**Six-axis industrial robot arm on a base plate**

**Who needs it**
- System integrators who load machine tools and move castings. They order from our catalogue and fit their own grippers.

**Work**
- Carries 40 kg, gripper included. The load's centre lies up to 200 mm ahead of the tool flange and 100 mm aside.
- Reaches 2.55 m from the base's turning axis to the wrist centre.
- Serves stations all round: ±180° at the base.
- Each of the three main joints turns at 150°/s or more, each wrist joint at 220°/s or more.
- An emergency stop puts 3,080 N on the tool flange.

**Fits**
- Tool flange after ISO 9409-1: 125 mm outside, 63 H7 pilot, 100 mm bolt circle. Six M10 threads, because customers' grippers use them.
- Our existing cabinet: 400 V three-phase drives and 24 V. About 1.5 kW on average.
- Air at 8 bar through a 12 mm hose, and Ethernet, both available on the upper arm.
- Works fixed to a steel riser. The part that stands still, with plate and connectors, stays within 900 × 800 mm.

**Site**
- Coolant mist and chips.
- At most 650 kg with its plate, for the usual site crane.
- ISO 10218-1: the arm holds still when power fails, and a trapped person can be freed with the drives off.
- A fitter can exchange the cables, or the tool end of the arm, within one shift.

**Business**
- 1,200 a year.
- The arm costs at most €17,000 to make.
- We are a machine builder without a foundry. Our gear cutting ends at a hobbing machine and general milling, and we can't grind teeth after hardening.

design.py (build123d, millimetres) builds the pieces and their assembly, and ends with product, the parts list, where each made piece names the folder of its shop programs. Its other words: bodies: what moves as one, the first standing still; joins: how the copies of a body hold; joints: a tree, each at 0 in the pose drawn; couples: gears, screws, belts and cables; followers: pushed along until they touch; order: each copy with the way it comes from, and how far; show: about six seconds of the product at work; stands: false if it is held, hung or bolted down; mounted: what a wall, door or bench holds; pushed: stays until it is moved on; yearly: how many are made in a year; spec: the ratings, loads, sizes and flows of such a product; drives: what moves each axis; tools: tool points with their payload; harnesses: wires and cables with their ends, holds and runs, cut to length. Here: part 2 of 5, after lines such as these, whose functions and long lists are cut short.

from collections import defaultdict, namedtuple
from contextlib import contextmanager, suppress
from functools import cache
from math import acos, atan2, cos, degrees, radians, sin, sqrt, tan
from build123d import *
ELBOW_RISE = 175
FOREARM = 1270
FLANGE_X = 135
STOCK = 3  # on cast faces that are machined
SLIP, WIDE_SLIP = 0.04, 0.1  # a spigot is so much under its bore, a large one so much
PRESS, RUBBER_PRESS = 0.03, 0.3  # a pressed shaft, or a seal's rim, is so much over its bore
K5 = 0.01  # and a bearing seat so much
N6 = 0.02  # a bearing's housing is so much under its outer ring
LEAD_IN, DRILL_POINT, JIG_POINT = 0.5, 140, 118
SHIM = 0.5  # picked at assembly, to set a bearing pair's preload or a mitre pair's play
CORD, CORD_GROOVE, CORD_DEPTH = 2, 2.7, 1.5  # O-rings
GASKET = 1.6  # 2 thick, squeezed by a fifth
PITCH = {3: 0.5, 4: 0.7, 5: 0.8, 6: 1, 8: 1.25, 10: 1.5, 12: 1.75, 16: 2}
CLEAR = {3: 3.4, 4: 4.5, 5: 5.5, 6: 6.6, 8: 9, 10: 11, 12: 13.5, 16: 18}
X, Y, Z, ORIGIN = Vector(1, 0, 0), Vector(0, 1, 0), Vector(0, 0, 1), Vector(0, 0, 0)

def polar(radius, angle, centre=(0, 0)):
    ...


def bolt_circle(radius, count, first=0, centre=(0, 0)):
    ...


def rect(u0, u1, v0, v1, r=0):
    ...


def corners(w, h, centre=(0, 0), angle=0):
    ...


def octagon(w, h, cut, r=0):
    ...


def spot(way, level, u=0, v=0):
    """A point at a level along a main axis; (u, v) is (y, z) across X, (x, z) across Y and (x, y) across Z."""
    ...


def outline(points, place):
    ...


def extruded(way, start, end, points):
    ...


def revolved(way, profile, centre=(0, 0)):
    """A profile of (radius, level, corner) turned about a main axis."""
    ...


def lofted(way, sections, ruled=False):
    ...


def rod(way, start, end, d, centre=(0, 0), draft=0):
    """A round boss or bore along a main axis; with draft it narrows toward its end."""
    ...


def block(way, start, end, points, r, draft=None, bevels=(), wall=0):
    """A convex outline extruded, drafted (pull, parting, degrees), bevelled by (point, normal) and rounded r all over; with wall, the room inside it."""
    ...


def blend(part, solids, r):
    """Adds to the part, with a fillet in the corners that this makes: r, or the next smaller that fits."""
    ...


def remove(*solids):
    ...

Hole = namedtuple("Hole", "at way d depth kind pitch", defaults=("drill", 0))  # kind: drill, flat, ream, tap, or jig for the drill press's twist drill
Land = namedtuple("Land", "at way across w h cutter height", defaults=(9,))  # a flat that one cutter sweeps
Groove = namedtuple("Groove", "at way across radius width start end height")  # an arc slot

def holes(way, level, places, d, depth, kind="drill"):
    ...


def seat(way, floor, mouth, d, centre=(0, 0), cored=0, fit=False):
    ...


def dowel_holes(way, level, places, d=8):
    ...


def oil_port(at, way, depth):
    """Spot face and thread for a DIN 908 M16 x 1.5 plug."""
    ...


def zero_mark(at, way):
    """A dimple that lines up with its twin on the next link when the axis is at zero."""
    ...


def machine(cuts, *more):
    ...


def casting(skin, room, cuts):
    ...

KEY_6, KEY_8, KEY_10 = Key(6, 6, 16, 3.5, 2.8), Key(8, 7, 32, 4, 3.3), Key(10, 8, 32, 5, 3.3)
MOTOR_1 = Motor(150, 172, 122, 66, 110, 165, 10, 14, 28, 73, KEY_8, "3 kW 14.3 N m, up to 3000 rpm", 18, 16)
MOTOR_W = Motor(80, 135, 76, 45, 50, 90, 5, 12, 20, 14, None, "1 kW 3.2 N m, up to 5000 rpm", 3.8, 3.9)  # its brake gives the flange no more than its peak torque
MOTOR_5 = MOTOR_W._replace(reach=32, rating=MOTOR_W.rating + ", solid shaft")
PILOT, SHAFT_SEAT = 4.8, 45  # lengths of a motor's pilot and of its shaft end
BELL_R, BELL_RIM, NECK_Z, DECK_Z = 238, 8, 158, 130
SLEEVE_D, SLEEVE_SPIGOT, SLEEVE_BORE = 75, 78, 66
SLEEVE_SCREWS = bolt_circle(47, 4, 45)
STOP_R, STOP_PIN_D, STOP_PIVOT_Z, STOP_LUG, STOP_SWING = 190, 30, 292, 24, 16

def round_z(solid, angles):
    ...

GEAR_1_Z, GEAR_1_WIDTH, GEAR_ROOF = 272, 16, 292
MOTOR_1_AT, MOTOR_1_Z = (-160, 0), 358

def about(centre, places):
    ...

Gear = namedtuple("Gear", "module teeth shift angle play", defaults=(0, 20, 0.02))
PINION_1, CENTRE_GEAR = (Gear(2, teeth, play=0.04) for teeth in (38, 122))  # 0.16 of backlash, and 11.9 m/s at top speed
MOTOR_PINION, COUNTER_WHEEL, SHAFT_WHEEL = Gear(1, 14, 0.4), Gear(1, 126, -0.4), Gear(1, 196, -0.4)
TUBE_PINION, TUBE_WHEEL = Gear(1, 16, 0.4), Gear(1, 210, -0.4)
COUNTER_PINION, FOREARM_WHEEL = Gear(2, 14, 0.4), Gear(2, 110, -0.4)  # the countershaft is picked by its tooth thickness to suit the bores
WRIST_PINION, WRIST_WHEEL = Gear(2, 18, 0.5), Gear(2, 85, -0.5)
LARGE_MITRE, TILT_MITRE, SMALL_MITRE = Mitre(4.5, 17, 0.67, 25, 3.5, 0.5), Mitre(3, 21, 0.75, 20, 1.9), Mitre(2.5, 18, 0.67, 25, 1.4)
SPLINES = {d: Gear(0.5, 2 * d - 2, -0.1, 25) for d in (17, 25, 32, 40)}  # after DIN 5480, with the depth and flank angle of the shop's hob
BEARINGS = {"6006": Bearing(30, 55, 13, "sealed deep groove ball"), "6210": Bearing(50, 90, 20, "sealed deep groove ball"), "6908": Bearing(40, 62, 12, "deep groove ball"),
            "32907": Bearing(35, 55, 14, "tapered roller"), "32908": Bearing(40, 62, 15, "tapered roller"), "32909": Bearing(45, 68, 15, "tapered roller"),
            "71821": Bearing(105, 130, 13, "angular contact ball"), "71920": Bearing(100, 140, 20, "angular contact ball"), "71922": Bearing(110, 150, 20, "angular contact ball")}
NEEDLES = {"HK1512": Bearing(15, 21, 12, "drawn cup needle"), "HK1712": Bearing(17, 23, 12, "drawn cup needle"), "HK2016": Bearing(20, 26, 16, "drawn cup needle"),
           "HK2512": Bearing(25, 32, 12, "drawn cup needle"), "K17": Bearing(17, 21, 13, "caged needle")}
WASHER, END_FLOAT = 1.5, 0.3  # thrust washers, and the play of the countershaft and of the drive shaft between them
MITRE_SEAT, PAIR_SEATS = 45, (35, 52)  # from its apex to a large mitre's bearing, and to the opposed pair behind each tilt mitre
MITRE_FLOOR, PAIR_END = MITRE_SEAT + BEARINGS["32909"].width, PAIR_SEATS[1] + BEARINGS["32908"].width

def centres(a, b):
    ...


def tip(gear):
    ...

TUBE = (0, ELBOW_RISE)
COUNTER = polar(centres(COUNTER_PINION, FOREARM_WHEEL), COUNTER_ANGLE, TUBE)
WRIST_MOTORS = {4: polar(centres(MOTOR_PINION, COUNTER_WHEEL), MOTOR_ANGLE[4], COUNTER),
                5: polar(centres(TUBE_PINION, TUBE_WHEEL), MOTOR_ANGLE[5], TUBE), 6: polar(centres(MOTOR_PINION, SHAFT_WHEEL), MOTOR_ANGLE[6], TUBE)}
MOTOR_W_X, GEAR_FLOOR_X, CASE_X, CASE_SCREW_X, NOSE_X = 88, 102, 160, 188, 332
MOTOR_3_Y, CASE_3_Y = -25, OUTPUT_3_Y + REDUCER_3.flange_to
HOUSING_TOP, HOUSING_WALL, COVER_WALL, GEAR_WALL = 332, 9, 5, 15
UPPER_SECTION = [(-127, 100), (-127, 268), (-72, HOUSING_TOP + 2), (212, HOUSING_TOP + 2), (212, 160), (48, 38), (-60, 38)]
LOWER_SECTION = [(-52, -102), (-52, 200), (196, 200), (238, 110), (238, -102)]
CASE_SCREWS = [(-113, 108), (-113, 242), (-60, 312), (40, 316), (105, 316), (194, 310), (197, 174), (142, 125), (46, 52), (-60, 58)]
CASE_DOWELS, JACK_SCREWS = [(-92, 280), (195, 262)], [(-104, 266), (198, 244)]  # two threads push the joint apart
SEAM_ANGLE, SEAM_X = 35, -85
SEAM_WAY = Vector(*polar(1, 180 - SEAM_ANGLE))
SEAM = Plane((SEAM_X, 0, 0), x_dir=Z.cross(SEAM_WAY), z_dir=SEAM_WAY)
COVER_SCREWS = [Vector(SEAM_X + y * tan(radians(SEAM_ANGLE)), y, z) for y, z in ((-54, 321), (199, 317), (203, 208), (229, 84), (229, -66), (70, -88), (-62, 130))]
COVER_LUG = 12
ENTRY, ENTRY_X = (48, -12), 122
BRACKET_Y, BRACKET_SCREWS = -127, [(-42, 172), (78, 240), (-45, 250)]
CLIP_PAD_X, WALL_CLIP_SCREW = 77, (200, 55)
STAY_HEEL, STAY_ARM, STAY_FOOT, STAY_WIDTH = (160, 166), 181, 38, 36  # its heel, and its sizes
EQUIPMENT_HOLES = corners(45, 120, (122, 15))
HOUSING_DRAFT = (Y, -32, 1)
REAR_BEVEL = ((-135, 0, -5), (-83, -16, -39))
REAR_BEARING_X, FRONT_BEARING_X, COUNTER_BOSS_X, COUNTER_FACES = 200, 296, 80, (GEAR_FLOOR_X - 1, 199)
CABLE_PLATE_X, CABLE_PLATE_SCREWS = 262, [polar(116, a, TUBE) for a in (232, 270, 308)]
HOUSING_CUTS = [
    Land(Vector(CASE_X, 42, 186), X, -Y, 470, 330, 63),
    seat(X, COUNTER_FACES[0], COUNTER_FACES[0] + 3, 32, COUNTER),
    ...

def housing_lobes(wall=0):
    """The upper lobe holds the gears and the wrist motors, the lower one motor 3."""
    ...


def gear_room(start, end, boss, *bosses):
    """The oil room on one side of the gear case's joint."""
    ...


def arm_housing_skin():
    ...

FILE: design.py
@cache
def arm_housing_room():
    with BuildPart() as part:
        add(housing_lobes(HOUSING_WALL))
        remove(rod(Y, -130, MOTOR_3_Y + STOCK, 212), *(rod(Y, -130, -100, 20, p) for p in BRACKET_SCREWS))
        remove(extruded(X, -200, 100, [(-130, 20), (-52, 20), (-52, 96), (-82, 140, 20), (-130, 270)]))  # a haunch leads the forearm's moment into the drum
        remove(*(extruded(X, MOTOR_W_X - STOCK, 100, about(p, [q[:2] for q in octagon(80, 80, 9)])) for p in WRIST_MOTORS.values()), rod(X, MOTOR_W_X - STOCK, 100, 44, COUNTER), rod(X, COUNTER_BOSS_X, 100, 30, COUNTER))
        remove(*(Solid.make_cylinder(7.5, 32, Plane(p + SEAM_WAY * 8, z_dir=-SEAM_WAY)) for p in COVER_SCREWS),
               rod(X, CLIP_PAD_X - STOCK, 100, 18, WALL_CLIP_SCREW), block(X, CLIP_PAD_X - STOCK, 100, corners(32, 34, (STAY_HEEL[0] + 21, STAY_HEEL[1])), 3))
        split(bisect_by=SEAM.offset(STOCK + 4), keep=Keep.BOTTOM)
        add(block(X, 60, 150, corners(104, 60, ENTRY), 12))
        add(gear_room(GEAR_FLOOR_X, CASE_X + 20, 22, *(block(Z, 306, 340, rect(90, CASE_X - 3, y - 10, y + 10), 3) for _, y in EQUIPMENT_HOLES[1:3])))
        add(revolved(Y, [(0, -150), (84, -150), (87, CASE_3_Y - STOCK), (87, -94), (95, -90, 4), (95, -50, 6), (44, -50), (44, 0), (0, 0)]))
    return part.part


def make_arm_housing():
    return casting(arm_housing_skin(), arm_housing_room(), HOUSING_CUTS)


COVER_CUTS = [
    Land(SEAM.from_local_coords((-86, 116, GASKET)), -SEAM_WAY, Z, 580, 440, 63),
    *(Hole(p + SEAM_WAY * (GASKET + COVER_LUG + 5), SEAM_WAY, 12, 5, "flat") for p in COVER_SCREWS),
    *(Hole(p + SEAM_WAY * GASKET, -SEAM_WAY, CLEAR[6], COVER_LUG + 1) for p in COVER_SCREWS),
]


def cover_lobes(wall=0):
    rear = [((-137, -75, 0), (-75, -26, 0)), ((-165, 0, 0), (-90, -16, 0))]
    top = [((SEAM_X, 0, HOUSING_TOP + 1), (-4, 4.2, 100)), ((-181, 0, 300), (-60, 8, 100))]
    bottom = [((SEAM_X, 0, -101), (-4, 4.2, -100)), ((-70, 120, -93), (-32, 14, -100))]
    return [block(X, -181, 130, UPPER_SECTION, 20, None, [*rear, *top, ((-137, 0, 78), (-30, 0, -100)), ((-181, 180, 0), (-1, 1, 0))], wall),
            block(X, -180, 130, LOWER_SECTION, 20, None, [REAR_BEVEL, *bottom, ((-122, -52, 0), (-100, -30, 0)), ((-180, 190, 0), (-10, 13, 0))], wall)]


def scoop(at, d, start):
    return Solid.make_cone(d / 2, d / 2 + 7, 260, Plane(at + SEAM_WAY * start, z_dir=SEAM_WAY))


def flutes(wall=0):
    """They run back from the two screws of the lower lobe."""
    return [revolved(X, [(0, -48 - 2 * wall), (14 + wall, -20 - wall / 4, 20), (14 + wall, 55 + wall), (0, 55 + wall)], (p.Y + 14, p.Z)) for p in COVER_SCREWS[3:5]]


@cache
def rear_cover_skin():
    with BuildPart() as part:
        add([*cover_lobes(), *(SEAM * block(Z, -8, 22, rect(52, 88, z - 13, z + 13), 2, (Z, -8, 2)) for z in (103, 187))])  # two lugs stand on its right edge
        split(bisect_by=SEAM.offset(GASKET - STOCK))
        remove(*(scoop(p, 24, GASKET + COVER_LUG + 2) for p in COVER_SCREWS), *flutes())
    return part.part


@cache
def rear_cover_room():
    with BuildPart() as part:
        add(cover_lobes(COVER_WALL))
        split(bisect_by=SEAM.offset(GASKET - STOCK - 4))
        remove(*(scoop(p, 23 + 2 * COVER_WALL, -10) for p in COVER_SCREWS), *flutes(COVER_WALL))
    return part.part


@cache
def make_rear_cover():
    return casting(rear_cover_skin(), rear_cover_room(), COVER_CUTS)


GEAR_CASE_CUTS = [
    Land(Vector(CASE_X, 42, 186), -X, Y, 480, 330, 63),
    seat(-X, REAR_BEARING_X + 20, 198, 140 - N6, TUBE, cored=124, fit=True),
    seat(-X, COUNTER_FACES[1], COUNTER_FACES[1] - 3, 36, COUNTER),
    seat(-X, COUNTER_FACES[1] + NEEDLES["HK2016"].width + 1, COUNTER_FACES[1], NEEDLES["HK2016"].outside - PRESS, COUNTER, fit=True),
    seat(X, NOSE_X, NOSE_X + 6, 190, TUBE, cored=140),
    seat(X, NOSE_X - 13, NOSE_X, 160, TUBE, cored=140, fit=True),
    seat(X, FRONT_BEARING_X, NOSE_X - 13, 150 - N6, TUBE, cored=130, fit=True),
    *holes(-X, CASE_X, CASE_SCREWS, CLEAR[8], 30),
    *dowel_holes(-X, CASE_X, CASE_DOWELS),
    *holes(-X, CASE_X, JACK_SCREWS, 6, 18, "tap"), *holes(X, 240, JACK_SCREWS, 8, 240 - CASE_X - 15),
    *holes(X, 270, CASE_SCREWS, 21, 270 - CASE_SCREW_X, "flat"),
    *holes(X, CABLE_PLATE_X + 5, CABLE_PLATE_SCREWS, 25, 5, "flat"),
    *holes(X, CABLE_PLATE_X, CABLE_PLATE_SCREWS, 6, 15, "tap"),
    zero_mark((NOSE_X - 8, 90, ELBOW_RISE), Y),
]
CASE_DRAFT = (X, CASE_X - STOCK, 2)
CASE_LOBE = [(0, 56), (48, 54), (198, 166), (198, 314), (-40, 318)]


@cache
def gear_case_skin():
    with BuildPart() as part:
        add(block(X, 120, 206, UPPER_SECTION, 18, CASE_DRAFT, [((CASE_X, HOUSING_DRAFT[1], HOUSING_TOP + 2), (3, 1.4, 100))]))
        blend(part, block(X, 170, 232, CASE_LOBE, 14, (X, 190, 22)), 8)
        blend(part, revolved(X, [(0, 170), (124, 170), (123, 212, 30), (101, 268, 40), (88, NOSE_X + STOCK), (0, NOSE_X + STOCK)], TUBE), 8)
        blend(part, [rod(X, 200, CABLE_PLATE_X + STOCK, 22, p, 2) for p in CABLE_PLATE_SCREWS], 4)
        split(bisect_by=Plane.YZ.offset(CASE_X - STOCK))
    return part.part


@cache
def gear_case_room():
    with BuildPart() as part:
        add(block(X, 150, 222, [(8, 78), (42, 76), (176, 178), (176, 294), (-24, 296)], 6))
        remove(rod(X, 140, 240, 166, TUBE), rod(X, 140, 240, 62, COUNTER), *(rod(X, 140, 240, 34, p) for p in CASE_SCREWS))
        add(gear_room(130, 198, 31))
        add(revolved(X, [(0, 190), (67, 190), (67, 217), (64, 217), (64, 232), (104, 238, 8), (86, 268, 20), (82, 284, 5), (68, 285), (68, 299), (72, 299), (72, 335), (69, 365), (0, 365)], TUBE))
    return part.part


def make_gear_case():
    return casting(gear_case_skin(), gear_case_room(), GEAR_CASE_CUTS)


# ---------------------------------------------------------------- forearm (origin: on axis 4, above axis 3)
WRIST_ROOT = -185
TUBE_START, TUBE_END, TUBE_R, TUBE_WALL = 194, FOREARM + WRIST_ROOT, 55, 8
ROOT_SECTION, ROOT_SPIGOT = (180, 174, 36), 112
ROOT_SCREWS = [polar(73, side + 26 * k) for side in (90, 270) for k in (-1, 0, 1)]  # a key reaches them through the fork
ROOT_FLANGE, CORNER_FLANGE, CORNER_POCKET = 20, 10, 36
CORNER_SCREWS = [(side * y, z) for side in (1, -1) for y, z in ((72, 50), (58, 65))]  # in open pockets, where the load pulls the joint apart; an angle driver sets them
ROOT_PINS, ROOT_PIN_LENGTH, ROOT_PIN_SET = [polar(73, a) for a in (180, 330)], 50, 16  # they guide the wrist 11 before its stubs enter
STEADY_X, STEADY_FLOAT = TUBE_END - 26, 0.25  # the drive tube's steady bearing floats on two O-rings, so that its coupling follows the wrist's stub
STEADY_RINGS, STEADY_GROOVE = (STEADY_X + 4, STEADY_X + 16), BEARINGS["6210"].outside + 2 * CORD_DEPTH
WHEEL_4_SCREWS, WHEEL_4_DOWELS = bolt_circle(41, 10, 18), bolt_circle(41, 2)
REAR_SEAT, FRONT_SEAT = ((BEARINGS[number].bore + K5) / 2 for number in ("71920", "71922"))
TRACK_BORE, ROOT_RING = 124, TUBE_END + 2.5  # the seal's hardened track, and the wrist joint's O-ring
TRACK_SEAT = TRACK_BORE / 2 + 1.5 * PRESS
JOURNAL = [(28, TUBE_START), (REAR_SEAT - 1, TUBE_START), (REAR_SEAT, TUBE_START + 1), (REAR_SEAT, REAR_BEARING_X + 22), (52, REAR_BEARING_X + 26), (52, FRONT_BEARING_X - 6), (FRONT_SEAT, FRONT_BEARING_X),
           (FRONT_SEAT, FRONT_BEARING_X + 20), (TRACK_SEAT - 0.5, FRONT_BEARING_X + 20), (TRACK_SEAT, FRONT_BEARING_X + 22), (TRACK_SEAT, NOSE_X + 2), (92, NOSE_X + 2)]
STEADY_SEAT = seat(X, STEADY_X - 6, TUBE_END + 6, BEARINGS["6210"].outside + 2 * STEADY_FLOAT, fit=True)
TUBE_NOSE = [(39, TUBE_END + 6), (ROOT_SPIGOT / 2 - 1, TUBE_END + 6), ((ROOT_SPIGOT - WIDE_SLIP) / 2, TUBE_END + 5), ((ROOT_SPIGOT - WIDE_SLIP) / 2, TUBE_END), (112, TUBE_END)]
FOREARM_CUTS = [
    *holes(-X, TUBE_START, WHEEL_4_SCREWS, 8, 22, "tap"),
    *holes(X, TUBE_END, ROOT_SCREWS, 10, 21, "tap"), *holes(X, TUBE_END, CORNER_SCREWS, 8, 18, "tap"),
    *dowel_holes(-X, TUBE_START, WHEEL_4_DOWELS), *holes(X, TUBE_END, ROOT_PINS, 8, ROOT_PIN_SET + 2, "ream"),
    zero_mark((NOSE_X + 10, 87, 0), Y),
]


@cache
def forearm_skin():
    with BuildPart() as part:
        add(revolved(X, [(0, TUBE_START - 4), (53, TUBE_START - 2), (58, 296), (58, 312), (68, 314), (68, NOSE_X - 2), (87, NOSE_X - 1), (87, 356, 14), (63, 379, 16), (61, 412, 10), (TUBE_R + 1, 424, 20),
                         (TUBE_R, 1010), (0, 1010)]))
        blend(part, lofted(X, [(984, octagon(100, 100, 28, 30)), (1048, octagon(*ROOT_SECTION, 16)), (TUBE_END + 2, octagon(*ROOT_SECTION, 16)),
                       (TUBE_END + 4, octagon(110, 110, 30, 16))], True), 30)
        add(revolved(X, [(0, TUBE_END), (60, TUBE_END), (59, TUBE_END + 8), (0, TUBE_END + 10)]))
    return part.part


@cache
def forearm_room():
    bore = TUBE_R - TUBE_WALL
    return revolved(X, [(0, 139), (31, 140), (31, 222, 6), (36, 232, 6), (36, 345, 60), (bore - 2, 400, 60), (bore, 560), (bore, 992, 20),
                        (76, 1044, 6), (76, 1054, 4), (42, 1056), (42, 1150), (0, 1152)])


def make_forearm():
    with BuildPart() as part:
        add(forearm_skin())
        remove(forearm_room())
        remove(revolved(X, [*JOURNAL, (92, 180), (28, 180)]), revolved(X, [*TUBE_NOSE, (112, TUBE_END + 20), (39, TUBE_END + 20)]))
        machine([STEADY_SEAT, *FOREARM_CUTS], groove(*ring_groove(ROOT_RING, ROOT_SPIGOT), X), *(rod(X, x - CORD_GROOVE / 2, x + CORD_GROOVE / 2, STEADY_GROOVE) for x in STEADY_RINGS))
    return part.part


# ---------------------------------------------------------------- wrist castings (origin: the wrist centre)
CHEEK_R, GAP, LID_Y, CONE_Y, CONE_TOP = 99, 47, -109, 85, 118
CROSS = (-centres(WRIST_PINION, WRIST_WHEEL), 0)  # the cross shaft
LID_SCREWS, LID_BORE = bolt_circle(92.5, 8, 22.5), 174  # the screws stand outside the wheels
CONE_SCREWS, TAIL_PAD_X = bolt_circle(35, 4, 45), -159
TAIL_SCREWS = [(TAIL_PAD_X, 23), (TAIL_PAD_X, -23)]
CARRIER_X, CARRIER_D, CARRIER_SCREWS = -163, 80, bolt_circle(48, 4, 45)
TILT_R, TILT_HALF, NECK_X, NECK_D, NECK_HALF, TILT_BORE = 58, 43, 58, 76, 42, 78
CARTRIDGE_Y, CARTRIDGE_STEP, CARTRIDGE_D, CARTRIDGE_BORE, CARTRIDGE_COLLAR, CARTRIDGE_FLANGE = 69, 54, 70, 65, 76, 100
SLOT_R, SLOT_ANGLES, SLOT_SWING, ECCENTRIC = 44, range(45, 360, 90), 15, 0.75  # turning the cartridge moves the spur pairs' centres 0.19 each way
CARTRIDGE_SCREWS = [polar(SLOT_R, a) for a in SLOT_ANGLES]
CARTRIDGE = (CROSS[0], -ECCENTRIC)
IDLER_Y, TONGUE_R = GAP + 4, 39.5  # the fork stays as cast, 3 and more from the tilt body's machined faces
TILT_BEARING, TRUNNION_END = BEARINGS["71821"], GAP + 22
TRUNNION_SEAT = TRUNNION_END - TILT_BEARING.width
TRUNNION_R, TRUNNION_ANGLES = 44.5, (62, 98, 131, 164, 196, 229, 262, 298)
TRUNNION_SCREWS, TRUNNION_DOWELS = ([polar(TRUNNION_R, a) for a in angles] for angles in (TRUNNION_ANGLES, (80, 280)))
TOOL_CIRCLE = 100
NECK_SCREWS = bolt_circle(TOOL_CIRCLE / 2, 4, 45)  # a key reaches them through the tool flange's holes
OIL_BAY_Y = -92  # the drain opens into a cored bay under the pinions; the fill is in the tilt body, whose oil passes the open bearings
WRIST_PORT, TILT_PORT = (Vector(-119, LID_Y + 3, -36), -Y, 17), (Vector(0, -6, -51), -Z, 23)

WRIST_CUTS = [
    Land(Vector(WRIST_ROOT, 0, 0), -X, Y, 250, 250, 63),
    seat(-X, CARRIER_X, WRIST_ROOT, ROOT_SPIGOT, cored=70, fit=True),
    seat(-X, CROSS[0] - PAIR_SEATS[0] + 1, CARRIER_X, CARRIER_D, cored=60, fit=True),
    seat(-X, CROSS[0] - 12, CROSS[0] - PAIR_SEATS[0] + 1, 69, cored=58),
    Land(Vector(-40, CONE_Y, 0), Y, X, 330, 250, 63, 12),
    seat(Y, CARTRIDGE_Y, CONE_Y, CARTRIDGE_FLANGE + 2, CARTRIDGE, cored=60),
    seat(Y, CARTRIDGE_STEP - 1, CARTRIDGE_Y, CARTRIDGE_COLLAR, CARTRIDGE, cored=60, fit=True),
    seat(Y, -PAIR_END - 3, CARTRIDGE_STEP - 1, CARTRIDGE_D, CARTRIDGE, cored=56, fit=True),
    seat(Y, IDLER_Y, CONE_Y, 55 - N6, cored=40, fit=True),
    seat(-Y, LID_Y, LID_Y - 6, 200, cored=164),
    seat(-Y, -TRUNNION_END, LID_Y, LID_BORE, cored=110, fit=True),
    seat(-Y, -TRUNNION_SEAT, -TRUNNION_END, TILT_BEARING.outside - N6, cored=110, fit=True),
    seat(-Y, -GAP + 1.5, -TRUNNION_SEAT, 120, cored=110, fit=True),
    *holes(-X, WRIST_ROOT, ROOT_SCREWS, CLEAR[10], ROOT_FLANGE + 1),
    *holes(X, -120, ROOT_SCREWS, 21, -120 - WRIST_ROOT - ROOT_FLANGE, "flat"),
    *holes(-X, WRIST_ROOT, CORNER_SCREWS, CLEAR[8], CORNER_FLANGE + 1),
    *(Land(Vector(WRIST_ROOT + CORNER_FLANGE + CORNER_POCKET / 2, s * 49, 67), Y * s, Z, 60, CORNER_POCKET, 10, 43) for s in (1, -1)),
    *(Hole(Vector(-150, s * 74, -70), Vector(0, s, -1).normalized(), *size) for s in (1, -1) for size in ((18, 4, "jig"), (10, 20, "tap", PITCH[10]))),  # for equipment
    *holes(-X, CARRIER_X, CARRIER_SCREWS, 6, 14, "tap"),
    *holes(Y, CARTRIDGE_Y, about(CARTRIDGE, CARTRIDGE_SCREWS), 6, 15, "tap"),
    *holes(-X, WRIST_ROOT, ROOT_PINS[:1], 8, ROOT_PIN_LENGTH - ROOT_PIN_SET + 2, "ream"), *holes(-X, WRIST_ROOT, ROOT_PINS[1:], 8.2, ROOT_PIN_LENGTH - ROOT_PIN_SET + 2),  # the first pin clocks the wrist
    *holes(-Y, LID_Y, LID_SCREWS, 5, 12.5, "tap"),
    *holes(Y, CONE_Y, CONE_SCREWS, 5, 12, "tap"),
    *holes(Y, CONE_Y, TAIL_SCREWS, 8, 16, "tap"),
    *oil_port(*WRIST_PORT),
    zero_mark((0, GAP + 7, CHEEK_R - 1), Z),
]


def fork_gap():
    """What the tilt body and the flange sweep between the cheeks."""
    tongue = [(-160, 104, 0), (-122, 43.5, 10), (CROSS[0] + TONGUE_R, 33.5, TONGUE_R - 0.5)]
    gap = [(130, 104, 0), *tongue, *((x, -z, r) for x, z, r in tongue[::-1]), (130, -104, 0)]
    reach = [Solid.make_cylinder(67, 120, Plane(spot(Y, 0, *polar(110, a)), z_dir=spot(Y, 0, *polar(1, a)))) for a in (125, -125)]
    return [extruded(Y, -GAP, GAP, [(x, z + CARTRIDGE[1], r) for x, z, r in gap]), *reach]


@cache
def wrist_housing_skin():
    with BuildPart() as part:
        add(block(X, -220, -20, octagon(*ROOT_SECTION), 14, (Y, 0, 1), [((0, CONE_Y + STOCK + 0.5, 0), (0, 1, 0))]))
        add(revolved(Y, [(0, LID_Y - STOCK), (CHEEK_R - 1, LID_Y - STOCK), (CHEEK_R + 1, 0), (CHEEK_R - 2, CONE_Y + STOCK), (0, CONE_Y + STOCK)]))
        blend(part, block(Y, -70, LID_Y, [(-141, -56), (-60, -66), (-60, 38), (-141, 38)], 4, (Y, -70, 8)), 3)  # covers the pinions
        add([block(Y, -70, -99, [(-138, 20), (-60, 20), (-60, 66), (-138, 60)], 3, (Y, -70, 8)),
             block(Y, -73, 73, [(-132, -85), (-8, -98.5), (-8, 98.5), (-132, 85)], 3, (Y, 0, 1))])  # webs lead from the root into the cheeks
        add([block(Y, 20, 76, corners(14, 24, polar(CHEEK_R - 4, a), a), 2, (Y, 0, 1)) for a in (32, -32)])  # calibration pads
        split(bisect_by=Plane.YZ.offset(WRIST_ROOT - STOCK))
    return part.part


@cache
def wrist_housing_room():
    with BuildPart() as part:
        add(revolved(Y, [(42, 100), (44, GAP + 11, 4), (84, GAP + 11, 4), (86, 100)]))  # lightens the left cheek
        remove(rod(Y, 40, 110, CARTRIDGE_FLANGE + 14, CROSS))
        add(fork_gap())
        add(revolved(Y, [(0, -142), (81, -142), (84, LID_Y - STOCK), (84, -TRUNNION_END - STOCK), (57, -TRUNNION_END - STOCK), (57, 0), (22, 0), (22, 92), (20, 115), (0, 115)]))
        add(revolved(Y, [(0, LID_Y + 5), (25, LID_Y + 5, 2), (25, OIL_BAY_Y + 2), (30, OIL_BAY_Y + 7), (30, -PAIR_END), (32, 2 - PAIR_END), (32, 92), (31, 115), (0, 115)], CROSS))
        add(block(Y, OIL_BAY_Y, -PAIR_END - 4, rect(-131, -98, -47, -8), 5))
        add(revolved(X, [(0, -225), (53, -225), (53, CARRIER_X - STOCK), (37, CARRIER_X - STOCK), (37, -142), (29.5, -142), (29.5, -106), (0, -106)]))
    return part.part


def make_wrist_housing():
    return casting(wrist_housing_skin(), wrist_housing_room(), WRIST_CUTS)


CONE_CUTS = [
    Land(Vector(-36, CONE_Y, 0), -Y, X, 330, 250, 63),
    seat(Y, CONE_Y + 12, CONE_TOP, 85, fit=True),
    *holes(-Y, CONE_Y, CONE_SCREWS, CLEAR[5], 13),
    *holes(-Y, CONE_Y, TAIL_SCREWS, CLEAR[8], 14),
    *holes(Y, 106, TAIL_SCREWS, 17, 14, "flat"), *holes(Y, CONE_TOP, [(0, -52)], 14, 2, "flat"),
    *holes(Y, 104, [(TAIL_PAD_X, 6), (TAIL_PAD_X, -6)], 6, 12, "tap"),
]


@cache
def wrist_cone_skin():
    with BuildPart() as part:
        add(revolved(Y, [(0, CONE_Y - STOCK), (CHEEK_R - 2, CONE_Y - STOCK), (CHEEK_R - 3, CONE_Y + 6, 6), (60, CONE_TOP, 6), (40, CONE_TOP), (38, CONE_Y + 15, 3), (0, CONE_Y + 15)]))
        for top, points in ((96, [(-171, -34), (-126, -57), (-60, -58), (-60, 58), (-126, 57), (-171, 34)]), (101, rect(TAIL_PAD_X, -60, -20, 20)), (104, about((TAIL_PAD_X, 0), [p[:2] for p in octagon(28, 74, 7)]))):
            add(block(Y, 70, top, points, 3, (Y, CONE_Y - STOCK, 4)))
        split(bisect_by=Plane((0, CONE_Y - STOCK, 0), z_dir=Y))
    return part.part


@cache
def wrist_cone_room():
    return revolved(Y, [(50, 62), (84, 62), (86, CONE_Y - STOCK + 1), (85, 90, 3), (58, 110, 2), (51, 110, 2), (48, CONE_Y - STOCK + 1)])


def make_wrist_cone():
    return casting(wrist_cone_skin(), wrist_cone_room(), CONE_CUTS)


TILT_CUTS = [
    Land(Vector(0, -TILT_HALF, 0), -Y, X, 260, 150, 63),
    seat(-Y, 2, -TILT_HALF, 68, cored=54),
    seat(-Y, 10, 2, 68),
    seat(-Y, -20, -TILT_HALF, TILT_BORE, cored=66, fit=True),
    Land(Vector(0, TILT_HALF, 0), Y, X, 260, 150, 63),
    seat(Y, TILT_HALF - 8, TILT_HALF, 29, fit=True),
    Land(Vector(NECK_X, 0, 0), X, Y, 230, 108, 63),
    seat(X, 21, NECK_X, TILT_BORE, fit=True),
    *(Land(Vector(NECK_X - 4, 0, side * NECK_HALF), Z * side, Y, 120, 34, 20, 6) for side in (1, -1)),  # these pass the fork's tongue
    *dowel_holes(-Y, -TILT_HALF, TRUNNION_DOWELS, 6),
    *holes(-Y, -TILT_HALF, TRUNNION_SCREWS, 6, 15, "tap"),
    *holes(Y, TILT_HALF - 8, [(0, 0)], 10, 18.5, "tap"),
    *holes(X, NECK_X, NECK_SCREWS, 5, 14, "tap"),
    *oil_port(*TILT_PORT),
    zero_mark((0, TILT_HALF - 7, TILT_R - 1.5), Z),
]


@cache
def tilt_body_skin():
    side = TILT_HALF + STOCK
    with BuildPart() as part:
        add(revolved(Y, [(0, -side), (TILT_R - 1.5, -side), (TILT_R - 0.5, 0), (TILT_R - 1.5, side), (0, side)]))
        add(block(Y, 0.5 - side, side - 0.5, rect(0, NECK_X + STOCK, -NECK_HALF - STOCK, NECK_HALF + STOCK), 2, (Y, 0, 1)))
    return part.part


def tilt_body_room():
    return revolved(Y, [(0, -80), (29, -80), (31, -50), (29, 7, 4), (0, 7)])


def make_tilt_body():
    return casting(tilt_body_skin(), tilt_body_room(), TILT_CUTS)


# ---------------------------------------------------------------- turned pieces (each about its own z, which is its level in the robot)
# grooves: (from, to, diameter); teeth and each of splines: (gear, from, to); keyseats: (key, middle, shaft diameter); keyway: (key, bore); socket: the spline broached in a hub
Turned = namedtuple("Turned", "profile grooves teeth keyseats keyway cuts splines socket", defaults=((), None, (), None, (), (), None))
CIRCLIPS = {17: (16.2, 1), 20: (19, 1.2), 25: (23.9, 1.2), 40: (37.5, 1.75)}  # DIN 471: groove diameter and ring thickness
MITRE_ADDENDUM, MITRE_DEDENDUM = 0.85, 1.1  # in modules
MITRE_CORNER, MITRE_BACKLASH = 1.4, 0.05  # off each tooth as cut; the shims take most of it out
RUN_OUT = 6  # for the hob, behind a spline


def steps(*sizes):
    """Levels and diameters in turn, as (radius, level) points."""
    return [(sizes[k] / 2, sizes[k + side]) for k in range(1, len(sizes), 2) for side in (-1, 1)]


def half_section(outside, inside=None):
    """The half section of a turned piece, with its square outer edges chamfered."""
    points = outside + (inside or [(0, outside[0][1]), (0, outside[-1][1])])[::-1]
    out = []
    for before, here, after in zip(points[-1:] + points, points, points[1:] + points[:1]):
        a, b = Vector(*here[:2]) - Vector(*before[:2]), Vector(*after[:2]) - Vector(*here[:2])
        edge = here[0] > 0 and len(here) == 2 and a.cross(b).Z > 0.99 * a.length * b.length and a.X * a.Y == 0 and min(a.length, b.length) > 0.9
        out.append((*here, -LEAD_IN) if edge else here)
    return out


def ring_groove(level, d):
    return level - CORD_GROOVE / 2, level + CORD_GROOVE / 2, d - 2 * CORD_DEPTH


def clip_groove(level, d, side=-1):
    """For a circlip that lies under a level, or over it."""
    return *sorted((level, level + side * (CIRCLIPS[d][1] + 0.1))), CIRCLIPS[d][0]


def groove(start, end, d, way=Z):
    return revolved(way, rect(d / 2, d / 2 + 3, start, end))


def half_tooth(gear, radius):
    """Half the angle that an involute tooth takes at a radius."""
    pitch, lean = gear.module * gear.teeth / 2, radians(gear.angle)
    roll = acos(min(1, pitch * cos(lean) / radius))
    return 90 / gear.teeth + degrees((gear.shift * tan(lean) - gear.play / 2) * gear.module / pitch + tan(lean) - lean - tan(roll) + roll)


def root_radius(gear):
    return tip(gear) - 2.25 * gear.module


def tooth(gear, start, end):
    root, top = root_radius(gear), tip(gear) + 0.1
    foot = max(root, gear.module * gear.teeth / 2 * cos(radians(gear.angle)))
    left, right = ([Vector(*polar(r, side * half_tooth(gear, r)), start) for r in (root, foot, (foot + top) / 2, top)] for side in (-1, 1))
    edges = [Edge.make_three_point_arc(*flank[1:]) for flank in (left, right)] + [Edge.make_line(*flank[:2]) for flank in (left, right) if foot > root]
    return Solid.extrude(Face(Wire([*edges, Edge.make_line(left[3], right[3]), Edge.make_three_point_arc(left[0], (root, 0, start), right[0])])), Z * (end - start))


def spline_outline(gear, outer, thinner=0):
    """Fine involute teeth with their flanks drawn straight, out to a radius."""
    root = root_radius(gear)
    return [polar(r, 360 * k / gear.teeth + side * (half_tooth(gear, r) - degrees(thinner / 2 / r))) for k in range(gear.teeth) for r, side in ((root, -1), (outer, -1), (outer, 1), (root, 1))]


def spline_gaps(gear, start, end):
    teeth = Wire.make_polygon([(*p, start) for p in spline_outline(gear, tip(gear) + 0.02)])
    return Solid.extrude(Face(Wire.make_circle(tip(gear) + 0.5, Plane.XY.offset(start)), [teeth]), Z * (end - start))


def socket_outline(gear):
    """A hub is a press fit on the tips and flanks of its spline."""
    return spline_outline(gear, tip(gear) - PRESS / 2, PRESS)


def broach(gear, start, end):
    ring = [Vector(*p, start) for p in socket_outline(gear)]
    edges = [Edge.make_three_point_arc(a, (*polar(tip(gear) - PRESS / 2, 360 * (k // 4) / gear.teeth), start), b) if k % 4 == 1 else Edge.make_line(a, b) for k, (a, b) in enumerate(zip(ring, ring[1:] + ring[:1]))]
    return Solid.extrude(Face(Wire(edges)), Z * (end - start))


def keyseat_cut(key, middle, d):
    return Land(Vector(d / 2 - key.shaft, 0, middle), X, Z, key.length, key.width, key.width, key.shaft + 1)


def turned(piece, gaps=()):
    levels = [p[1] for p in piece.profile]

    def run_through(gear, start, end):
        return gear, start - (start == min(levels)), end + (end == max(levels))

    with BuildPart() as part:
        revolve(Face(outline(piece.profile, lambda r, z: Vector(-r, 0, z))), Axis.Z)
        for sizes in piece.grooves:
            remove(groove(*sizes))
        if piece.teeth:  # one tooth is taken from the blank's rim, and patterned round the root circle
            gear, start, end = run_through(*piece.teeth)
            first = tooth(gear, start, end) & part.solid()
            remove(revolved(Z, rect(root_radius(gear), tip(gear) + 2, start, end)))
        if piece.keyway:
            key, bore = piece.keyway
            remove(extruded(Z, min(levels), max(levels), rect(0, bore / 2 + key.hub, -key.width / 2, key.width / 2)))
        machine([*piece.cuts, *(keyseat_cut(*k) for k in piece.keyseats)])
        machine([], *gaps, *(spline_gaps(*run_through(*spline)) for spline in piece.splines), *([broach(piece.socket, min(levels) - 1, max(levels) + 1)] if piece.socket else []))
    return part.part.fuse(*(Rot(0, 0, 360 * k / gear.teeth) * first for k in range(gear.teeth)), glue=True) if piece.teeth else part.part


def over(gear):
    return 2 * tip(gear)


def under(gear):
    """The neck in which the hob runs out."""
    return round(over(gear) - 4.6 * gear.module, 2)


def hub_bore(spline):
    return round(over(spline) - 4 * spline.module, 2)


SLEEVE_FLANGE, SLEEVE_RING_Z, SLEEVE_TOP = DECK_Z - 6, 140, 312
SLEEVE_NOSE, SLEEVE_CONE = SLEEVE_D - 5, SLEEVE_TOP - 8  # a cone opens the seal's lip
CENTRE_SCREWS, CENTRE_BORE, CENTRE_WEB = bolt_circle(55, 6), 96, GEAR_1_Z + 8
PINION_1_TEETH = (PINION_1, GEAR_1_Z - 1, GEAR_1_Z + GEAR_1_WIDTH + 1)
SHAFT_1_Z = MOTOR_1_Z - MOTOR_1.reach
CABLE_SLEEVE = Turned(half_section(steps(SLEEVE_FLANGE, 110, DECK_Z, SLEEVE_SPIGOT - WIDE_SLIP, 146, SLEEVE_D, SLEEVE_CONE) + [(SLEEVE_NOSE / 2, SLEEVE_TOP)],
                                   [(SLEEVE_BORE / 2, SLEEVE_FLANGE, 8), (SLEEVE_BORE / 2, SLEEVE_TOP, 1.5)]),
                      [ring_groove(SLEEVE_RING_Z, SLEEVE_SPIGOT)], cuts=holes(-Z, SLEEVE_FLANGE, SLEEVE_SCREWS, CLEAR[6], 7))

STOP_PIN = Turned(half_section([(STOP_PIN_D / 2, -140, -2), (STOP_PIN_D / 2, 13, -2)]), cuts=[Hole(X * STOP_PIN_D / 2, X, 10.2, STOP_PIN_D + 1)])
AXIS_1_PINION = Turned(half_section(steps(PINION_1_TEETH[1], over(PINION_1), PINION_1_TEETH[2], 48, SHAFT_1_Z + SHAFT_SEAT), steps(PINION_1_TEETH[1], 38, SHAFT_1_Z - 1, MOTOR_1.shaft, SHAFT_1_Z + SHAFT_SEAT)),
                       teeth=PINION_1_TEETH, keyway=(MOTOR_1.key, MOTOR_1.shaft))
AXIS_1_WHEEL = Turned(half_section(steps(GEAR_1_Z, over(CENTRE_GEAR), GEAR_1_Z + GEAR_1_WIDTH), steps(GEAR_1_Z, CENTRE_BORE, CENTRE_WEB, 128, GEAR_1_Z + GEAR_1_WIDTH)),
                      teeth=(CENTRE_GEAR, GEAR_1_Z, GEAR_1_Z + GEAR_1_WIDTH), cuts=holes(Z, CENTRE_WEB, CENTRE_SCREWS, CLEAR[6], 9))


def make_cable_sleeve():
    return turned(CABLE_SLEEVE)


def make_stop_pin():
    return turned(STOP_PIN)


def make_axis_1_pinion():
    return turned(AXIS_1_PINION)


def make_axis_1_wheel():
    return turned(AXIS_1_WHEEL)


# In the gear case: four planes of gears, one behind the other
COUNTER_PLANE, SHAFT_PLANE, TUBE_PLANE, FOREARM_PLANE = (106, 118), (121, 133), (136, 148), (170, 192)
SHANK_D, SHANK_X, CUP_D, CUP_X = 12, 82, 26, (94, 124.5)  # a short pinion is frozen into its motor's shaft and the long one shrunk over it, which spares the motor's bearings; both are pinned
CROSS_PIN_X = {MOTOR_W: 97, MOTOR_5: 114}
SHAFT_D, TUBE_D, TUBE_TRACK, TUBE_STOCK = 25, 40, 42, (44, 30)
SHAFT_SPLINE, TUBE_SPLINE = SPLINES[SHAFT_D], SPLINES[TUBE_D]
COUNTER_SHOULDER, SHAFT_HUB, TUBE_HUB, WHEEL_4_WEB = 126, (111, 129), 143, 173
COUNTER_COLLARS = (COUNTER_FACES[0] + WASHER + END_FLOAT, COUNTER_FACES[1] - WASHER)
SHAFT_SHIMS = 2  # picked from 0.1 to 1 each once the shaft lies in its tube, to leave it the end float
APEX_X, TUBE_REAR, TRACK_X = FOREARM + CROSS[0], SHAFT_HUB[1] + SHAFT_SHIMS * SHIM + WASHER + END_FLOAT, (WHEEL_4_WEB + BEARINGS["6908"].width, 198)
# The wrist's two stubs slide into splined couplings, which are pressed on tube and shaft and take up the forearm's growth; levels from the apex
STUB_END, STUB_TIP, SHAFT_TIP, TUBE_TIP, SPLINE_LENGTH = 107, 138, 141, 172, 20
TUBE_FRONT, SHAFT_FRONT, COUPLED = APEX_X - TUBE_TIP, APEX_X - SHAFT_TIP, SPLINE_LENGTH + RUN_OUT
CLIP_END = 3  # from a clipped face to its shaft's end
NEEDLE_SEAL = 4  # its width


def needle_seats(start, first, bore, last, end):
    """A bore with a seat at each end; first and last are (needle bearing, depth)."""
    fits = [NEEDLES[number].outside + (SLIP / 2 if number[0] == "K" else -PRESS) for number, _ in (first, last)]
    return steps(start, fits[0], start + first[1], bore, end - last[1], fits[1], end)


def coupling(spline, start, end, *outside):
    """Its mouth is countersunk, which points the teeth for the stub that slides in."""
    bore = hub_bore(spline) / 2
    return Turned(half_section(steps(start, *outside, end), [(bore + 2, start), (bore, start + 3), (bore, end)]), socket=spline)


def cross_hole(d, level):
    return Hole(Vector(d / 2 + 0.5, 0, level), X, 3, d + 2)


SHORT_TEETH, LONG_TEETH = (MOTOR_PINION, COUNTER_PLANE[0] - 1, SHAFT_PLANE[1] + 1), (TUBE_PINION, TUBE_PLANE[0] - 1, TUBE_PLANE[1] + 1)
SHORT_PINION = Turned(half_section(steps(SHANK_X, SHANK_D + PRESS / 2, SHORT_TEETH[1], over(MOTOR_PINION), SHORT_TEETH[2])), teeth=SHORT_TEETH, cuts=[cross_hole(SHANK_D, CROSS_PIN_X[MOTOR_W])])
LONG_PINION = Turned(half_section(steps(CUP_X[0], CUP_D, CUP_X[1] - 4.5) + steps(CUP_X[1], over(TUBE_PINION), LONG_TEETH[2]), steps(CUP_X[0], MOTOR_5.shaft - PRESS, MOTOR_W_X + MOTOR_5.reach, 0, LONG_TEETH[2])),
                     [(CUP_X[1], LONG_TEETH[1], under(TUBE_PINION))], LONG_TEETH, cuts=[cross_hole(CUP_D, CROSS_PIN_X[MOTOR_5])])
COUNTER_TEETH = (COUNTER_PINION, FOREARM_PLANE[0] - 2, FOREARM_PLANE[1] + 2)
COUNTERSHAFT = Turned(half_section(steps(COUNTER_FACES[0] - NEEDLES["HK1512"].width, 15, COUNTER_COLLARS[0], 20 + PRESS, COUNTER_SHOULDER, 24, COUNTER_TEETH[1], over(COUNTER_PINION), COUNTER_TEETH[2], 24,
                                         COUNTER_COLLARS[1], 20, COUNTER_FACES[1] + NEEDLES["HK2016"].width)), [clip_groove(COUNTER_PLANE[0], 20)], COUNTER_TEETH, [(KEY_6, 116, 20)])
COUNTERSHAFT_WHEEL = Turned(half_section(steps(COUNTER_PLANE[0], over(COUNTER_WHEEL), COUNTER_PLANE[1], 34, COUNTER_SHOULDER), steps(COUNTER_PLANE[0], 20, COUNTER_SHOULDER)),
                            teeth=(COUNTER_WHEEL, *COUNTER_PLANE), keyway=(KEY_6, 20))
AXIS_4_WHEEL = Turned(half_section(steps(FOREARM_PLANE[0], over(FOREARM_WHEEL), FOREARM_PLANE[1], 110, REAR_BEARING_X - SHIM), steps(FOREARM_PLANE[0], 190, WHEEL_4_WEB, 62 - N6, TRACK_X[0], 55, TUBE_START, 100 + SLIP, REAR_BEARING_X - SHIM)),
                      teeth=(FOREARM_WHEEL, *FOREARM_PLANE), cuts=[*holes(-Z, WHEEL_4_WEB, WHEEL_4_SCREWS, CLEAR[8], TUBE_START - WHEEL_4_WEB + 1), *dowel_holes(Z, TUBE_START, WHEEL_4_DOWELS)])
AXIS_5_WHEEL = Turned(half_section(steps(TUBE_PLANE[0], over(TUBE_WHEEL), TUBE_PLANE[1], 54, WHEEL_4_WEB - 4, 46, WHEEL_4_WEB), steps(TUBE_PLANE[0], 190, TUBE_HUB, hub_bore(TUBE_SPLINE), WHEEL_4_WEB)),
                      teeth=(TUBE_WHEEL, *TUBE_PLANE), socket=TUBE_SPLINE)
AXIS_6_WHEEL = Turned(half_section(steps(SHAFT_HUB[0], 38, SHAFT_PLANE[0], over(SHAFT_WHEEL), SHAFT_PLANE[1]), steps(SHAFT_HUB[0], hub_bore(SHAFT_SPLINE), SHAFT_HUB[1], 176, SHAFT_PLANE[1])),
                      teeth=(SHAFT_WHEEL, *SHAFT_PLANE), socket=SHAFT_SPLINE)
DRIVE_TUBE = Turned(half_section(steps(TUBE_REAR, over(TUBE_SPLINE), WHEEL_4_WEB - 1, TUBE_D + K5, TRACK_X[0], TUBE_TRACK, TRACK_X[1], TUBE_STOCK[0], TUBE_FRONT - COUPLED - 4, over(TUBE_SPLINE), TUBE_FRONT),
                                 needle_seats(TUBE_REAR, ("HK2512", 13), TUBE_STOCK[1], ("HK2512", 14 + NEEDLE_SEAL), TUBE_FRONT)),
                    [clip_groove(TUBE_HUB, TUBE_D), (WHEEL_4_WEB - RUN_OUT, WHEEL_4_WEB, under(TUBE_SPLINE)), (TUBE_FRONT - COUPLED - 4, TUBE_FRONT - SPLINE_LENGTH, under(TUBE_SPLINE))],
                    splines=[(TUBE_SPLINE, TUBE_REAR, WHEEL_4_WEB - RUN_OUT), (TUBE_SPLINE, TUBE_FRONT - SPLINE_LENGTH, TUBE_FRONT)])
DRIVE_SHAFT = Turned(half_section(steps(SHAFT_HUB[0] - CLIP_END, over(SHAFT_SPLINE), SHAFT_HUB[1] - 1, SHAFT_D, SHAFT_FRONT - COUPLED + 1, over(SHAFT_SPLINE), SHAFT_FRONT)),
                     [clip_groove(SHAFT_HUB[0], SHAFT_D), (SHAFT_HUB[1] - RUN_OUT, SHAFT_HUB[1], under(SHAFT_SPLINE)),
                      clip_groove(TUBE_FRONT + WASHER, SHAFT_D, 1), (SHAFT_FRONT - COUPLED, SHAFT_FRONT - SPLINE_LENGTH, under(SHAFT_SPLINE))],
                     splines=[(SHAFT_SPLINE, SHAFT_HUB[0] - CLIP_END, SHAFT_HUB[1] - RUN_OUT), (SHAFT_SPLINE, SHAFT_FRONT - SPLINE_LENGTH, SHAFT_FRONT)])
TUBE_COUPLING = coupling(TUBE_SPLINE, STUB_END - SPLINE_LENGTH - 3, TUBE_TIP + COUPLED + 4, 50 + K5, APEX_X - STEADY_X, 54, APEX_X - STEADY_X + 4, 47)
SHAFT_COUPLING = coupling(SHAFT_SPLINE, STUB_TIP - SPLINE_LENGTH + 1, SHAFT_TIP + COUPLED, 34)
SEAL_TRACK = Turned(half_section(*(steps(NOSE_X - 13, d, NOSE_X + 2) for d in (130, TRACK_BORE))))


def make_short_pinion():
    return turned(SHORT_PINION)


def make_long_pinion():
    return turned(LONG_PINION)


def make_countershaft():
    return turned(COUNTERSHAFT)


def make_countershaft_wheel():
    return turned(COUNTERSHAFT_WHEEL)


def make_axis_4_wheel():
    return turned(AXIS_4_WHEEL)


def make_axis_5_wheel():
    return turned(AXIS_5_WHEEL)


def make_axis_6_wheel():
    return turned(AXIS_6_WHEEL)


def make_drive_tube():
    return turned(DRIVE_TUBE)


def make_drive_shaft():
    return turned(DRIVE_SHAFT)


def make_tube_coupling():
    return turned(TUBE_COUPLING)


def make_shaft_coupling():
    return turned(SHAFT_COUPLING)


def make_seal_track():
    return turned(SEAL_TRACK)


def on_cone(gear, height, share=1, across=0):
    """A point so high over the pitch cone and so far across, at a share of the way from the apex to the heel."""
    pitch = gear.module * gear.teeth / 2
    return Vector(pitch + height / sqrt(2), across, pitch - height / sqrt(2)) * share


def mitre_flank(gear):
    """Four points (height, across) on one flank of a gap at the heel, from the equivalent spur gear."""
    spur = Gear(gear.module, gear.teeth * sqrt(2), 0, gear.angle, MITRE_BACKLASH / gear.module)
    pitch = spur.module * spur.teeth / 2
    low, middle, top = (polar(r, 180 / spur.teeth - half_tooth(spur, r), (-pitch, 0)) for r in (pitch + gear.module * k for k in (-0.6, 0.1, MITRE_ADDENDUM + 0.2)))
    return [(-MITRE_DEDENDUM * gear.module, low[1] - 0.05 * gear.module), low, middle, top]


def mitre_rim(gear, face, *hub):
    """The outside of a mitre's blank, from its face over the teeth to the levels and diameters of its hub; the tips' corners are cut back, so that nested gears pass each other."""
    toe_root, toe_tip, heel_tip, heel_root = (on_cone(gear, k * gear.module, share) for k, share in ((0, gear.toe), (MITRE_ADDENDUM, gear.toe), (MITRE_ADDENDUM, 1), (-1.3, 1)))
    return [(toe_root.X + toe_root.Z - face, face), (toe_tip.X, toe_tip.Z, -MITRE_CORNER), (heel_tip.X, heel_tip.Z, -gear.heel), (heel_root.X, heel_root.Z), *steps(heel_root.Z, *hub)]


def mitre(gear, blank):
    sections = []
    for share in (gear.toe - 0.1, 1.1):
        left, right = ([on_cone(gear, height, share, side * across) for height, across in mitre_flank(gear)] for side in (1, -1))
        sections.append(Wire([Edge.make_line(right[0], left[0]), Edge.make_line(*left[:2]), Edge.make_three_point_arc(*left[1:]), Edge.make_line(left[3], right[3]),
                              Edge.make_three_point_arc(*right[:0:-1]), Edge.make_line(right[1], right[0])]))
    return turned(blank, round_z(Solid.make_loft(sections, True), [360 * (k + gear.phase) / gear.teeth for k in range(gear.teeth)]))


LARGE_FACE, MITRE_END, SMALL_FACE, SMALL_END, TILT_END = 28.5, MITRE_FLOOR + 1, 16.5, 26.5, PAIR_END + 4  # the mitres' hubs, from the apex
SMALL_BACK = SMALL_END + SHIM  # each small mitre stands on a shim of its own
TILT_FACE, CROSS_D = SMALL_BACK + WASHER, 17
MITRE_SPLINE, CROSS_SPLINE = SPLINES[32], SPLINES[CROSS_D]
PAIR_CLIP = clip_groove(PAIR_END + SHIM, TUBE_D, 1)
LARGE_MITRE_BLANK = Turned(half_section(mitre_rim(LARGE_MITRE, LARGE_FACE, 51, MITRE_SEAT - SHIM, 45 + K5, MITRE_END), steps(LARGE_FACE, hub_bore(MITRE_SPLINE), MITRE_END)), socket=MITRE_SPLINE)
TILT_MITRE_BLANK = Turned(half_section(mitre_rim(TILT_MITRE, TILT_FACE, 46, PAIR_SEATS[0], TUBE_D + K5, TILT_END), steps(TILT_FACE, hub_bore(MITRE_SPLINE), TILT_END)), [PAIR_CLIP], socket=MITRE_SPLINE)
SMALL_MITRE_BLANK = Turned(half_section(mitre_rim(SMALL_MITRE, SMALL_FACE, 36, SMALL_END, SHAFT_D, SMALL_BACK + 1), steps(SMALL_FACE, hub_bore(CROSS_SPLINE), SMALL_BACK + 1)), socket=CROSS_SPLINE)
# The two input mitres are cut on their stubs, whose splines stay soft and are hobbed deeper, to slide in grease with 0.05 on the flanks
SLEEVE_STUB, SHAFT_STUB = (spline._replace(shift=-0.27) for spline in (TUBE_SPLINE, SHAFT_SPLINE))
INPUT_SLEEVE = Turned(half_section(mitre_rim(TILT_MITRE, TILT_FACE, 46, PAIR_SEATS[0], TUBE_D + K5, STUB_END - COUPLED + 1, over(SLEEVE_STUB), STUB_END),
                                   needle_seats(TILT_FACE, ("HK2512", 13), 28, ("HK2512", 14 + NEEDLE_SEAL), STUB_END)),
                      [PAIR_CLIP, (STUB_END - COUPLED, STUB_END - SPLINE_LENGTH, under(SLEEVE_STUB))], splines=[(SLEEVE_STUB, STUB_END - SPLINE_LENGTH, STUB_END)])
INPUT_SHAFT = Turned(half_section(mitre_rim(SMALL_MITRE, SMALL_FACE, 36, SMALL_END, SHAFT_D, STUB_TIP - COUPLED + 1, over(SHAFT_STUB), STUB_TIP)),
                     [clip_groove(STUB_END + WASHER + SHIM, SHAFT_D, 1), (STUB_TIP - COUPLED, STUB_TIP - SPLINE_LENGTH, under(SHAFT_STUB))], splines=[(SHAFT_STUB, STUB_TIP - SPLINE_LENGTH, STUB_TIP)])


def make_input_sleeve():
    return mitre(TILT_MITRE, INPUT_SLEEVE)


def make_input_shaft():
    return mitre(SMALL_MITRE, INPUT_SHAFT)


def make_tilt_mitre_gear():
    return mitre(TILT_MITRE, TILT_MITRE_BLANK)


def make_large_mitre_gear():
    return mitre(LARGE_MITRE, LARGE_MITRE_BLANK)


def make_small_mitre_gear():
    return mitre(SMALL_MITRE, SMALL_MITRE_BLANK)


# Each mesh is set by itself: the axis 5 spur pair by turning the eccentric cross cartridge in its slots, and the axis 6 pair by picking the cross shaft for its tooth thickness;
# then the tilt mitres by the shims under carrier and cartridge, the small mitres by the shim behind each, and the large mitres by the neck's
PLANE_5, PLANE_6, TRUNNION_SCREW = (71.5, 90.5), (92, 102), 80
WHEEL_BEARING = PLANE_5[1] - BEARINGS["32907"].width
CARRIER_FACE, CARRIER_FLANGE, CARRIER_SEAL = CROSS[0] - CARRIER_X + SHIM, 109, (72, 79)
CARRIER_BACK, CARTRIDGE_BACK = CARRIER_FACE + 8, CARTRIDGE_Y + 8
NECK_FLANGE, NECK_CORNERS, NECK_BEARING, NECK_END, TOOL_BACK = NECK_X + 8, 112, 89, 113, FLANGE_X - 20
CARRIER_RING, CARTRIDGE_RING, NECK_RING, LID_RING, LID_TOP = 56, 62, 53, -LID_Y - 2.4, -LID_Y + 5
SPLINE_START, SPLINE_END, MITRE_PILOT = 32, 50, hub_bore(MITRE_SPLINE) + PRESS  # behind its spline, a shaft centres the mitre's ground bore
END_SCREW = holes(-Z, SPLINE_START, [(0, 0)], 10, 22, "tap")
MITRE_SHANK = {"grooves": [(SPLINE_END, MITRE_END, MITRE_PILOT)], "splines": [(MITRE_SPLINE, SPLINE_START, SPLINE_END)]}
PAIR_BORE = (62 - N6, PAIR_SEATS[0] + BEARINGS["32908"].width, 57, PAIR_SEATS[1], 62 - N6)
BEARING_CARRIER = Turned(half_section(steps(CARTRIDGE_D / 2 + 2, CARRIER_D - SLIP, CARRIER_FACE, CARRIER_FLANGE, CARRIER_BACK, 78, CARRIER_SEAL[1]), steps(CARTRIDGE_D / 2 + 2, *PAIR_BORE, PAIR_END, 63, CARRIER_SEAL[0], 68, CARRIER_SEAL[1])),
                         [ring_groove(CARRIER_RING, CARRIER_D)], cuts=holes(Z, CARRIER_BACK, CARRIER_SCREWS, CLEAR[6], 9))
CARTRIDGE_INSIDE = half_section(steps(-CARTRIDGE_BACK, CARTRIDGE_FLANGE, PAIR_END), steps(-CARTRIDGE_BACK, CARTRIDGE_BORE, PAIR_SEATS[0], *PAIR_BORE, PAIR_END))
CROSS_CARTRIDGE = Turned(half_section(steps(-CARTRIDGE_BACK, CARTRIDGE_FLANGE, -CARTRIDGE_Y - SHIM, CARTRIDGE_COLLAR - SLIP, -CARTRIDGE_STEP, CARTRIDGE_D - SLIP / 2, PAIR_END), steps(-CARTRIDGE_BACK, 54, PAIR_END)),
                         [ring_groove(-CARTRIDGE_RING, CARTRIDGE_COLLAR)],
                         cuts=[Land(Vector(-10, 0, 0), -X, Y, CARTRIDGE_D + 2, 68, 20, CARTRIDGE_D / 2 - 9),  # the input mitres reach through this window at any setting
                               *(Groove(Vector(0, 0, 0.5 - CARTRIDGE_Y), -Z, X, SLOT_R, 7, a - SLOT_SWING, a + SLOT_SWING, 9) for a in SLOT_ANGLES)])
CROSS_SLEEVE = Turned(half_section(steps(TILT_FACE, over(MITRE_SPLINE), TILT_END, over(WRIST_PINION), PLANE_5[1]), needle_seats(TILT_FACE, ("HK1712", 17), 18, ("K17", 13.5), PLANE_5[1])),
                      [(TILT_END - 16, TILT_END, MITRE_PILOT)], (WRIST_PINION, TILT_END, PLANE_5[1]), splines=[(MITRE_SPLINE, TILT_FACE, TILT_END - 16)])
CROSS_SHAFT = Turned(half_section(steps(SMALL_FACE - CLIP_END, over(CROSS_SPLINE), SMALL_BACK + RUN_OUT - 1, CROSS_D, PLANE_6[0], over(WRIST_PINION), PLANE_6[1])),
                     [clip_groove(SMALL_FACE - SHIM, CROSS_D), (SMALL_BACK, SMALL_BACK + RUN_OUT, under(CROSS_SPLINE))], (WRIST_PINION, *PLANE_6), splines=[(CROSS_SPLINE, SMALL_FACE - CLIP_END, SMALL_BACK)])
TILT_TRACK, TILT_NOSE, TILT_CONE = TILT_BEARING.bore - 0.2, 99, TILT_HALF + 7  # the seal's track passes the bearing untouched, behind a cone that opens the lip
OIL_WAYS = bolt_circle(67, 14)  # they lighten the wheel, and let oil through to its bearing
TILT_WHEEL = Turned(half_section([*steps(TILT_HALF - 3, TILT_BORE - SLIP, TILT_HALF), (TILT_NOSE / 2, TILT_HALF), *steps(TILT_CONE, TILT_TRACK, TRUNNION_SEAT - 1),
                                  *steps(TRUNNION_SEAT, TILT_BEARING.bore + K5, TRUNNION_END, 111, PLANE_5[0], over(WRIST_WHEEL), PLANE_5[1])],
                                 [(TILT_BORE / 2 - 1.2, TILT_HALF - 3)] + steps(TILT_HALF + 1, 68 - N6, MITRE_FLOOR, 62, WHEEL_BEARING - 4, 50, WHEEL_BEARING, 55 - N6, PLANE_5[1])), teeth=(WRIST_WHEEL, *PLANE_5),
                    cuts=[*holes(Z, PLANE_5[1], TRUNNION_SCREWS, 11, PLANE_5[1] - TRUNNION_SCREW, "flat"), *holes(Z, TRUNNION_SCREW, TRUNNION_SCREWS, CLEAR[6], TRUNNION_SCREW - TILT_HALF + 1),
                          *holes(Z, PLANE_5[1], OIL_WAYS, 18, PLANE_5[1] - PLANE_5[0] + 1), *dowel_holes(-Z, TILT_HALF, TRUNNION_DOWELS, 6)])
FLANGE_WHEEL = Turned(half_section(steps(SPLINE_START, over(MITRE_SPLINE), MITRE_END, 34.4, WHEEL_BEARING - 1, 35 + K5, PLANE_5[1], 41, PLANE_6[0], over(WRIST_WHEEL), PLANE_6[1])), **MITRE_SHANK,
                      teeth=(WRIST_WHEEL, *PLANE_6), cuts=[*holes(Z, PLANE_6[1], TRUNNION_SCREWS, 16, 11), *END_SCREW])
TRUNNION_PIN = Turned(half_section(steps(TILT_HALF - 8, 29 - SLIP / 2, IDLER_Y - 1, 30 + K5, IDLER_Y + 13 + SHIM, 37, TRUNNION_END), steps(TILT_HALF - 8, CLEAR[10], TRUNNION_END)))
END_WASHER = Turned(half_section(steps(LARGE_FACE - 4, 38, LARGE_FACE, hub_bore(MITRE_SPLINE) - 0.3, SPLINE_START - 1), steps(LARGE_FACE - 4, CLEAR[10], SPLINE_START - 1)))
NECK = Turned(half_section(steps(MITRE_SEAT, TILT_BORE - SLIP, NECK_X + SHIM, NECK_CORNERS, NECK_FLANGE, NECK_D, NECK_END), steps(MITRE_SEAT, 68 - N6, MITRE_FLOOR, 62, NECK_BEARING, 68 - N6, NECK_END)), [ring_groove(NECK_RING, TILT_BORE)],
              cuts=[*(Land(Vector(*polar(NECK_HALF + 10, a), NECK_FLANGE + 1), -Z, Vector(*polar(1, a + 90)), 120, 20, 20, 10) for a in (0, 90, 180, 270)), *holes(-Z, NECK_X + SHIM, NECK_SCREWS, CLEAR[5], 9),
                    zero_mark((0, NECK_D / 2, NECK_BEARING - 6), Y)])
TOOL_SHOULDER = NECK_BEARING + BEARINGS["32909"].width
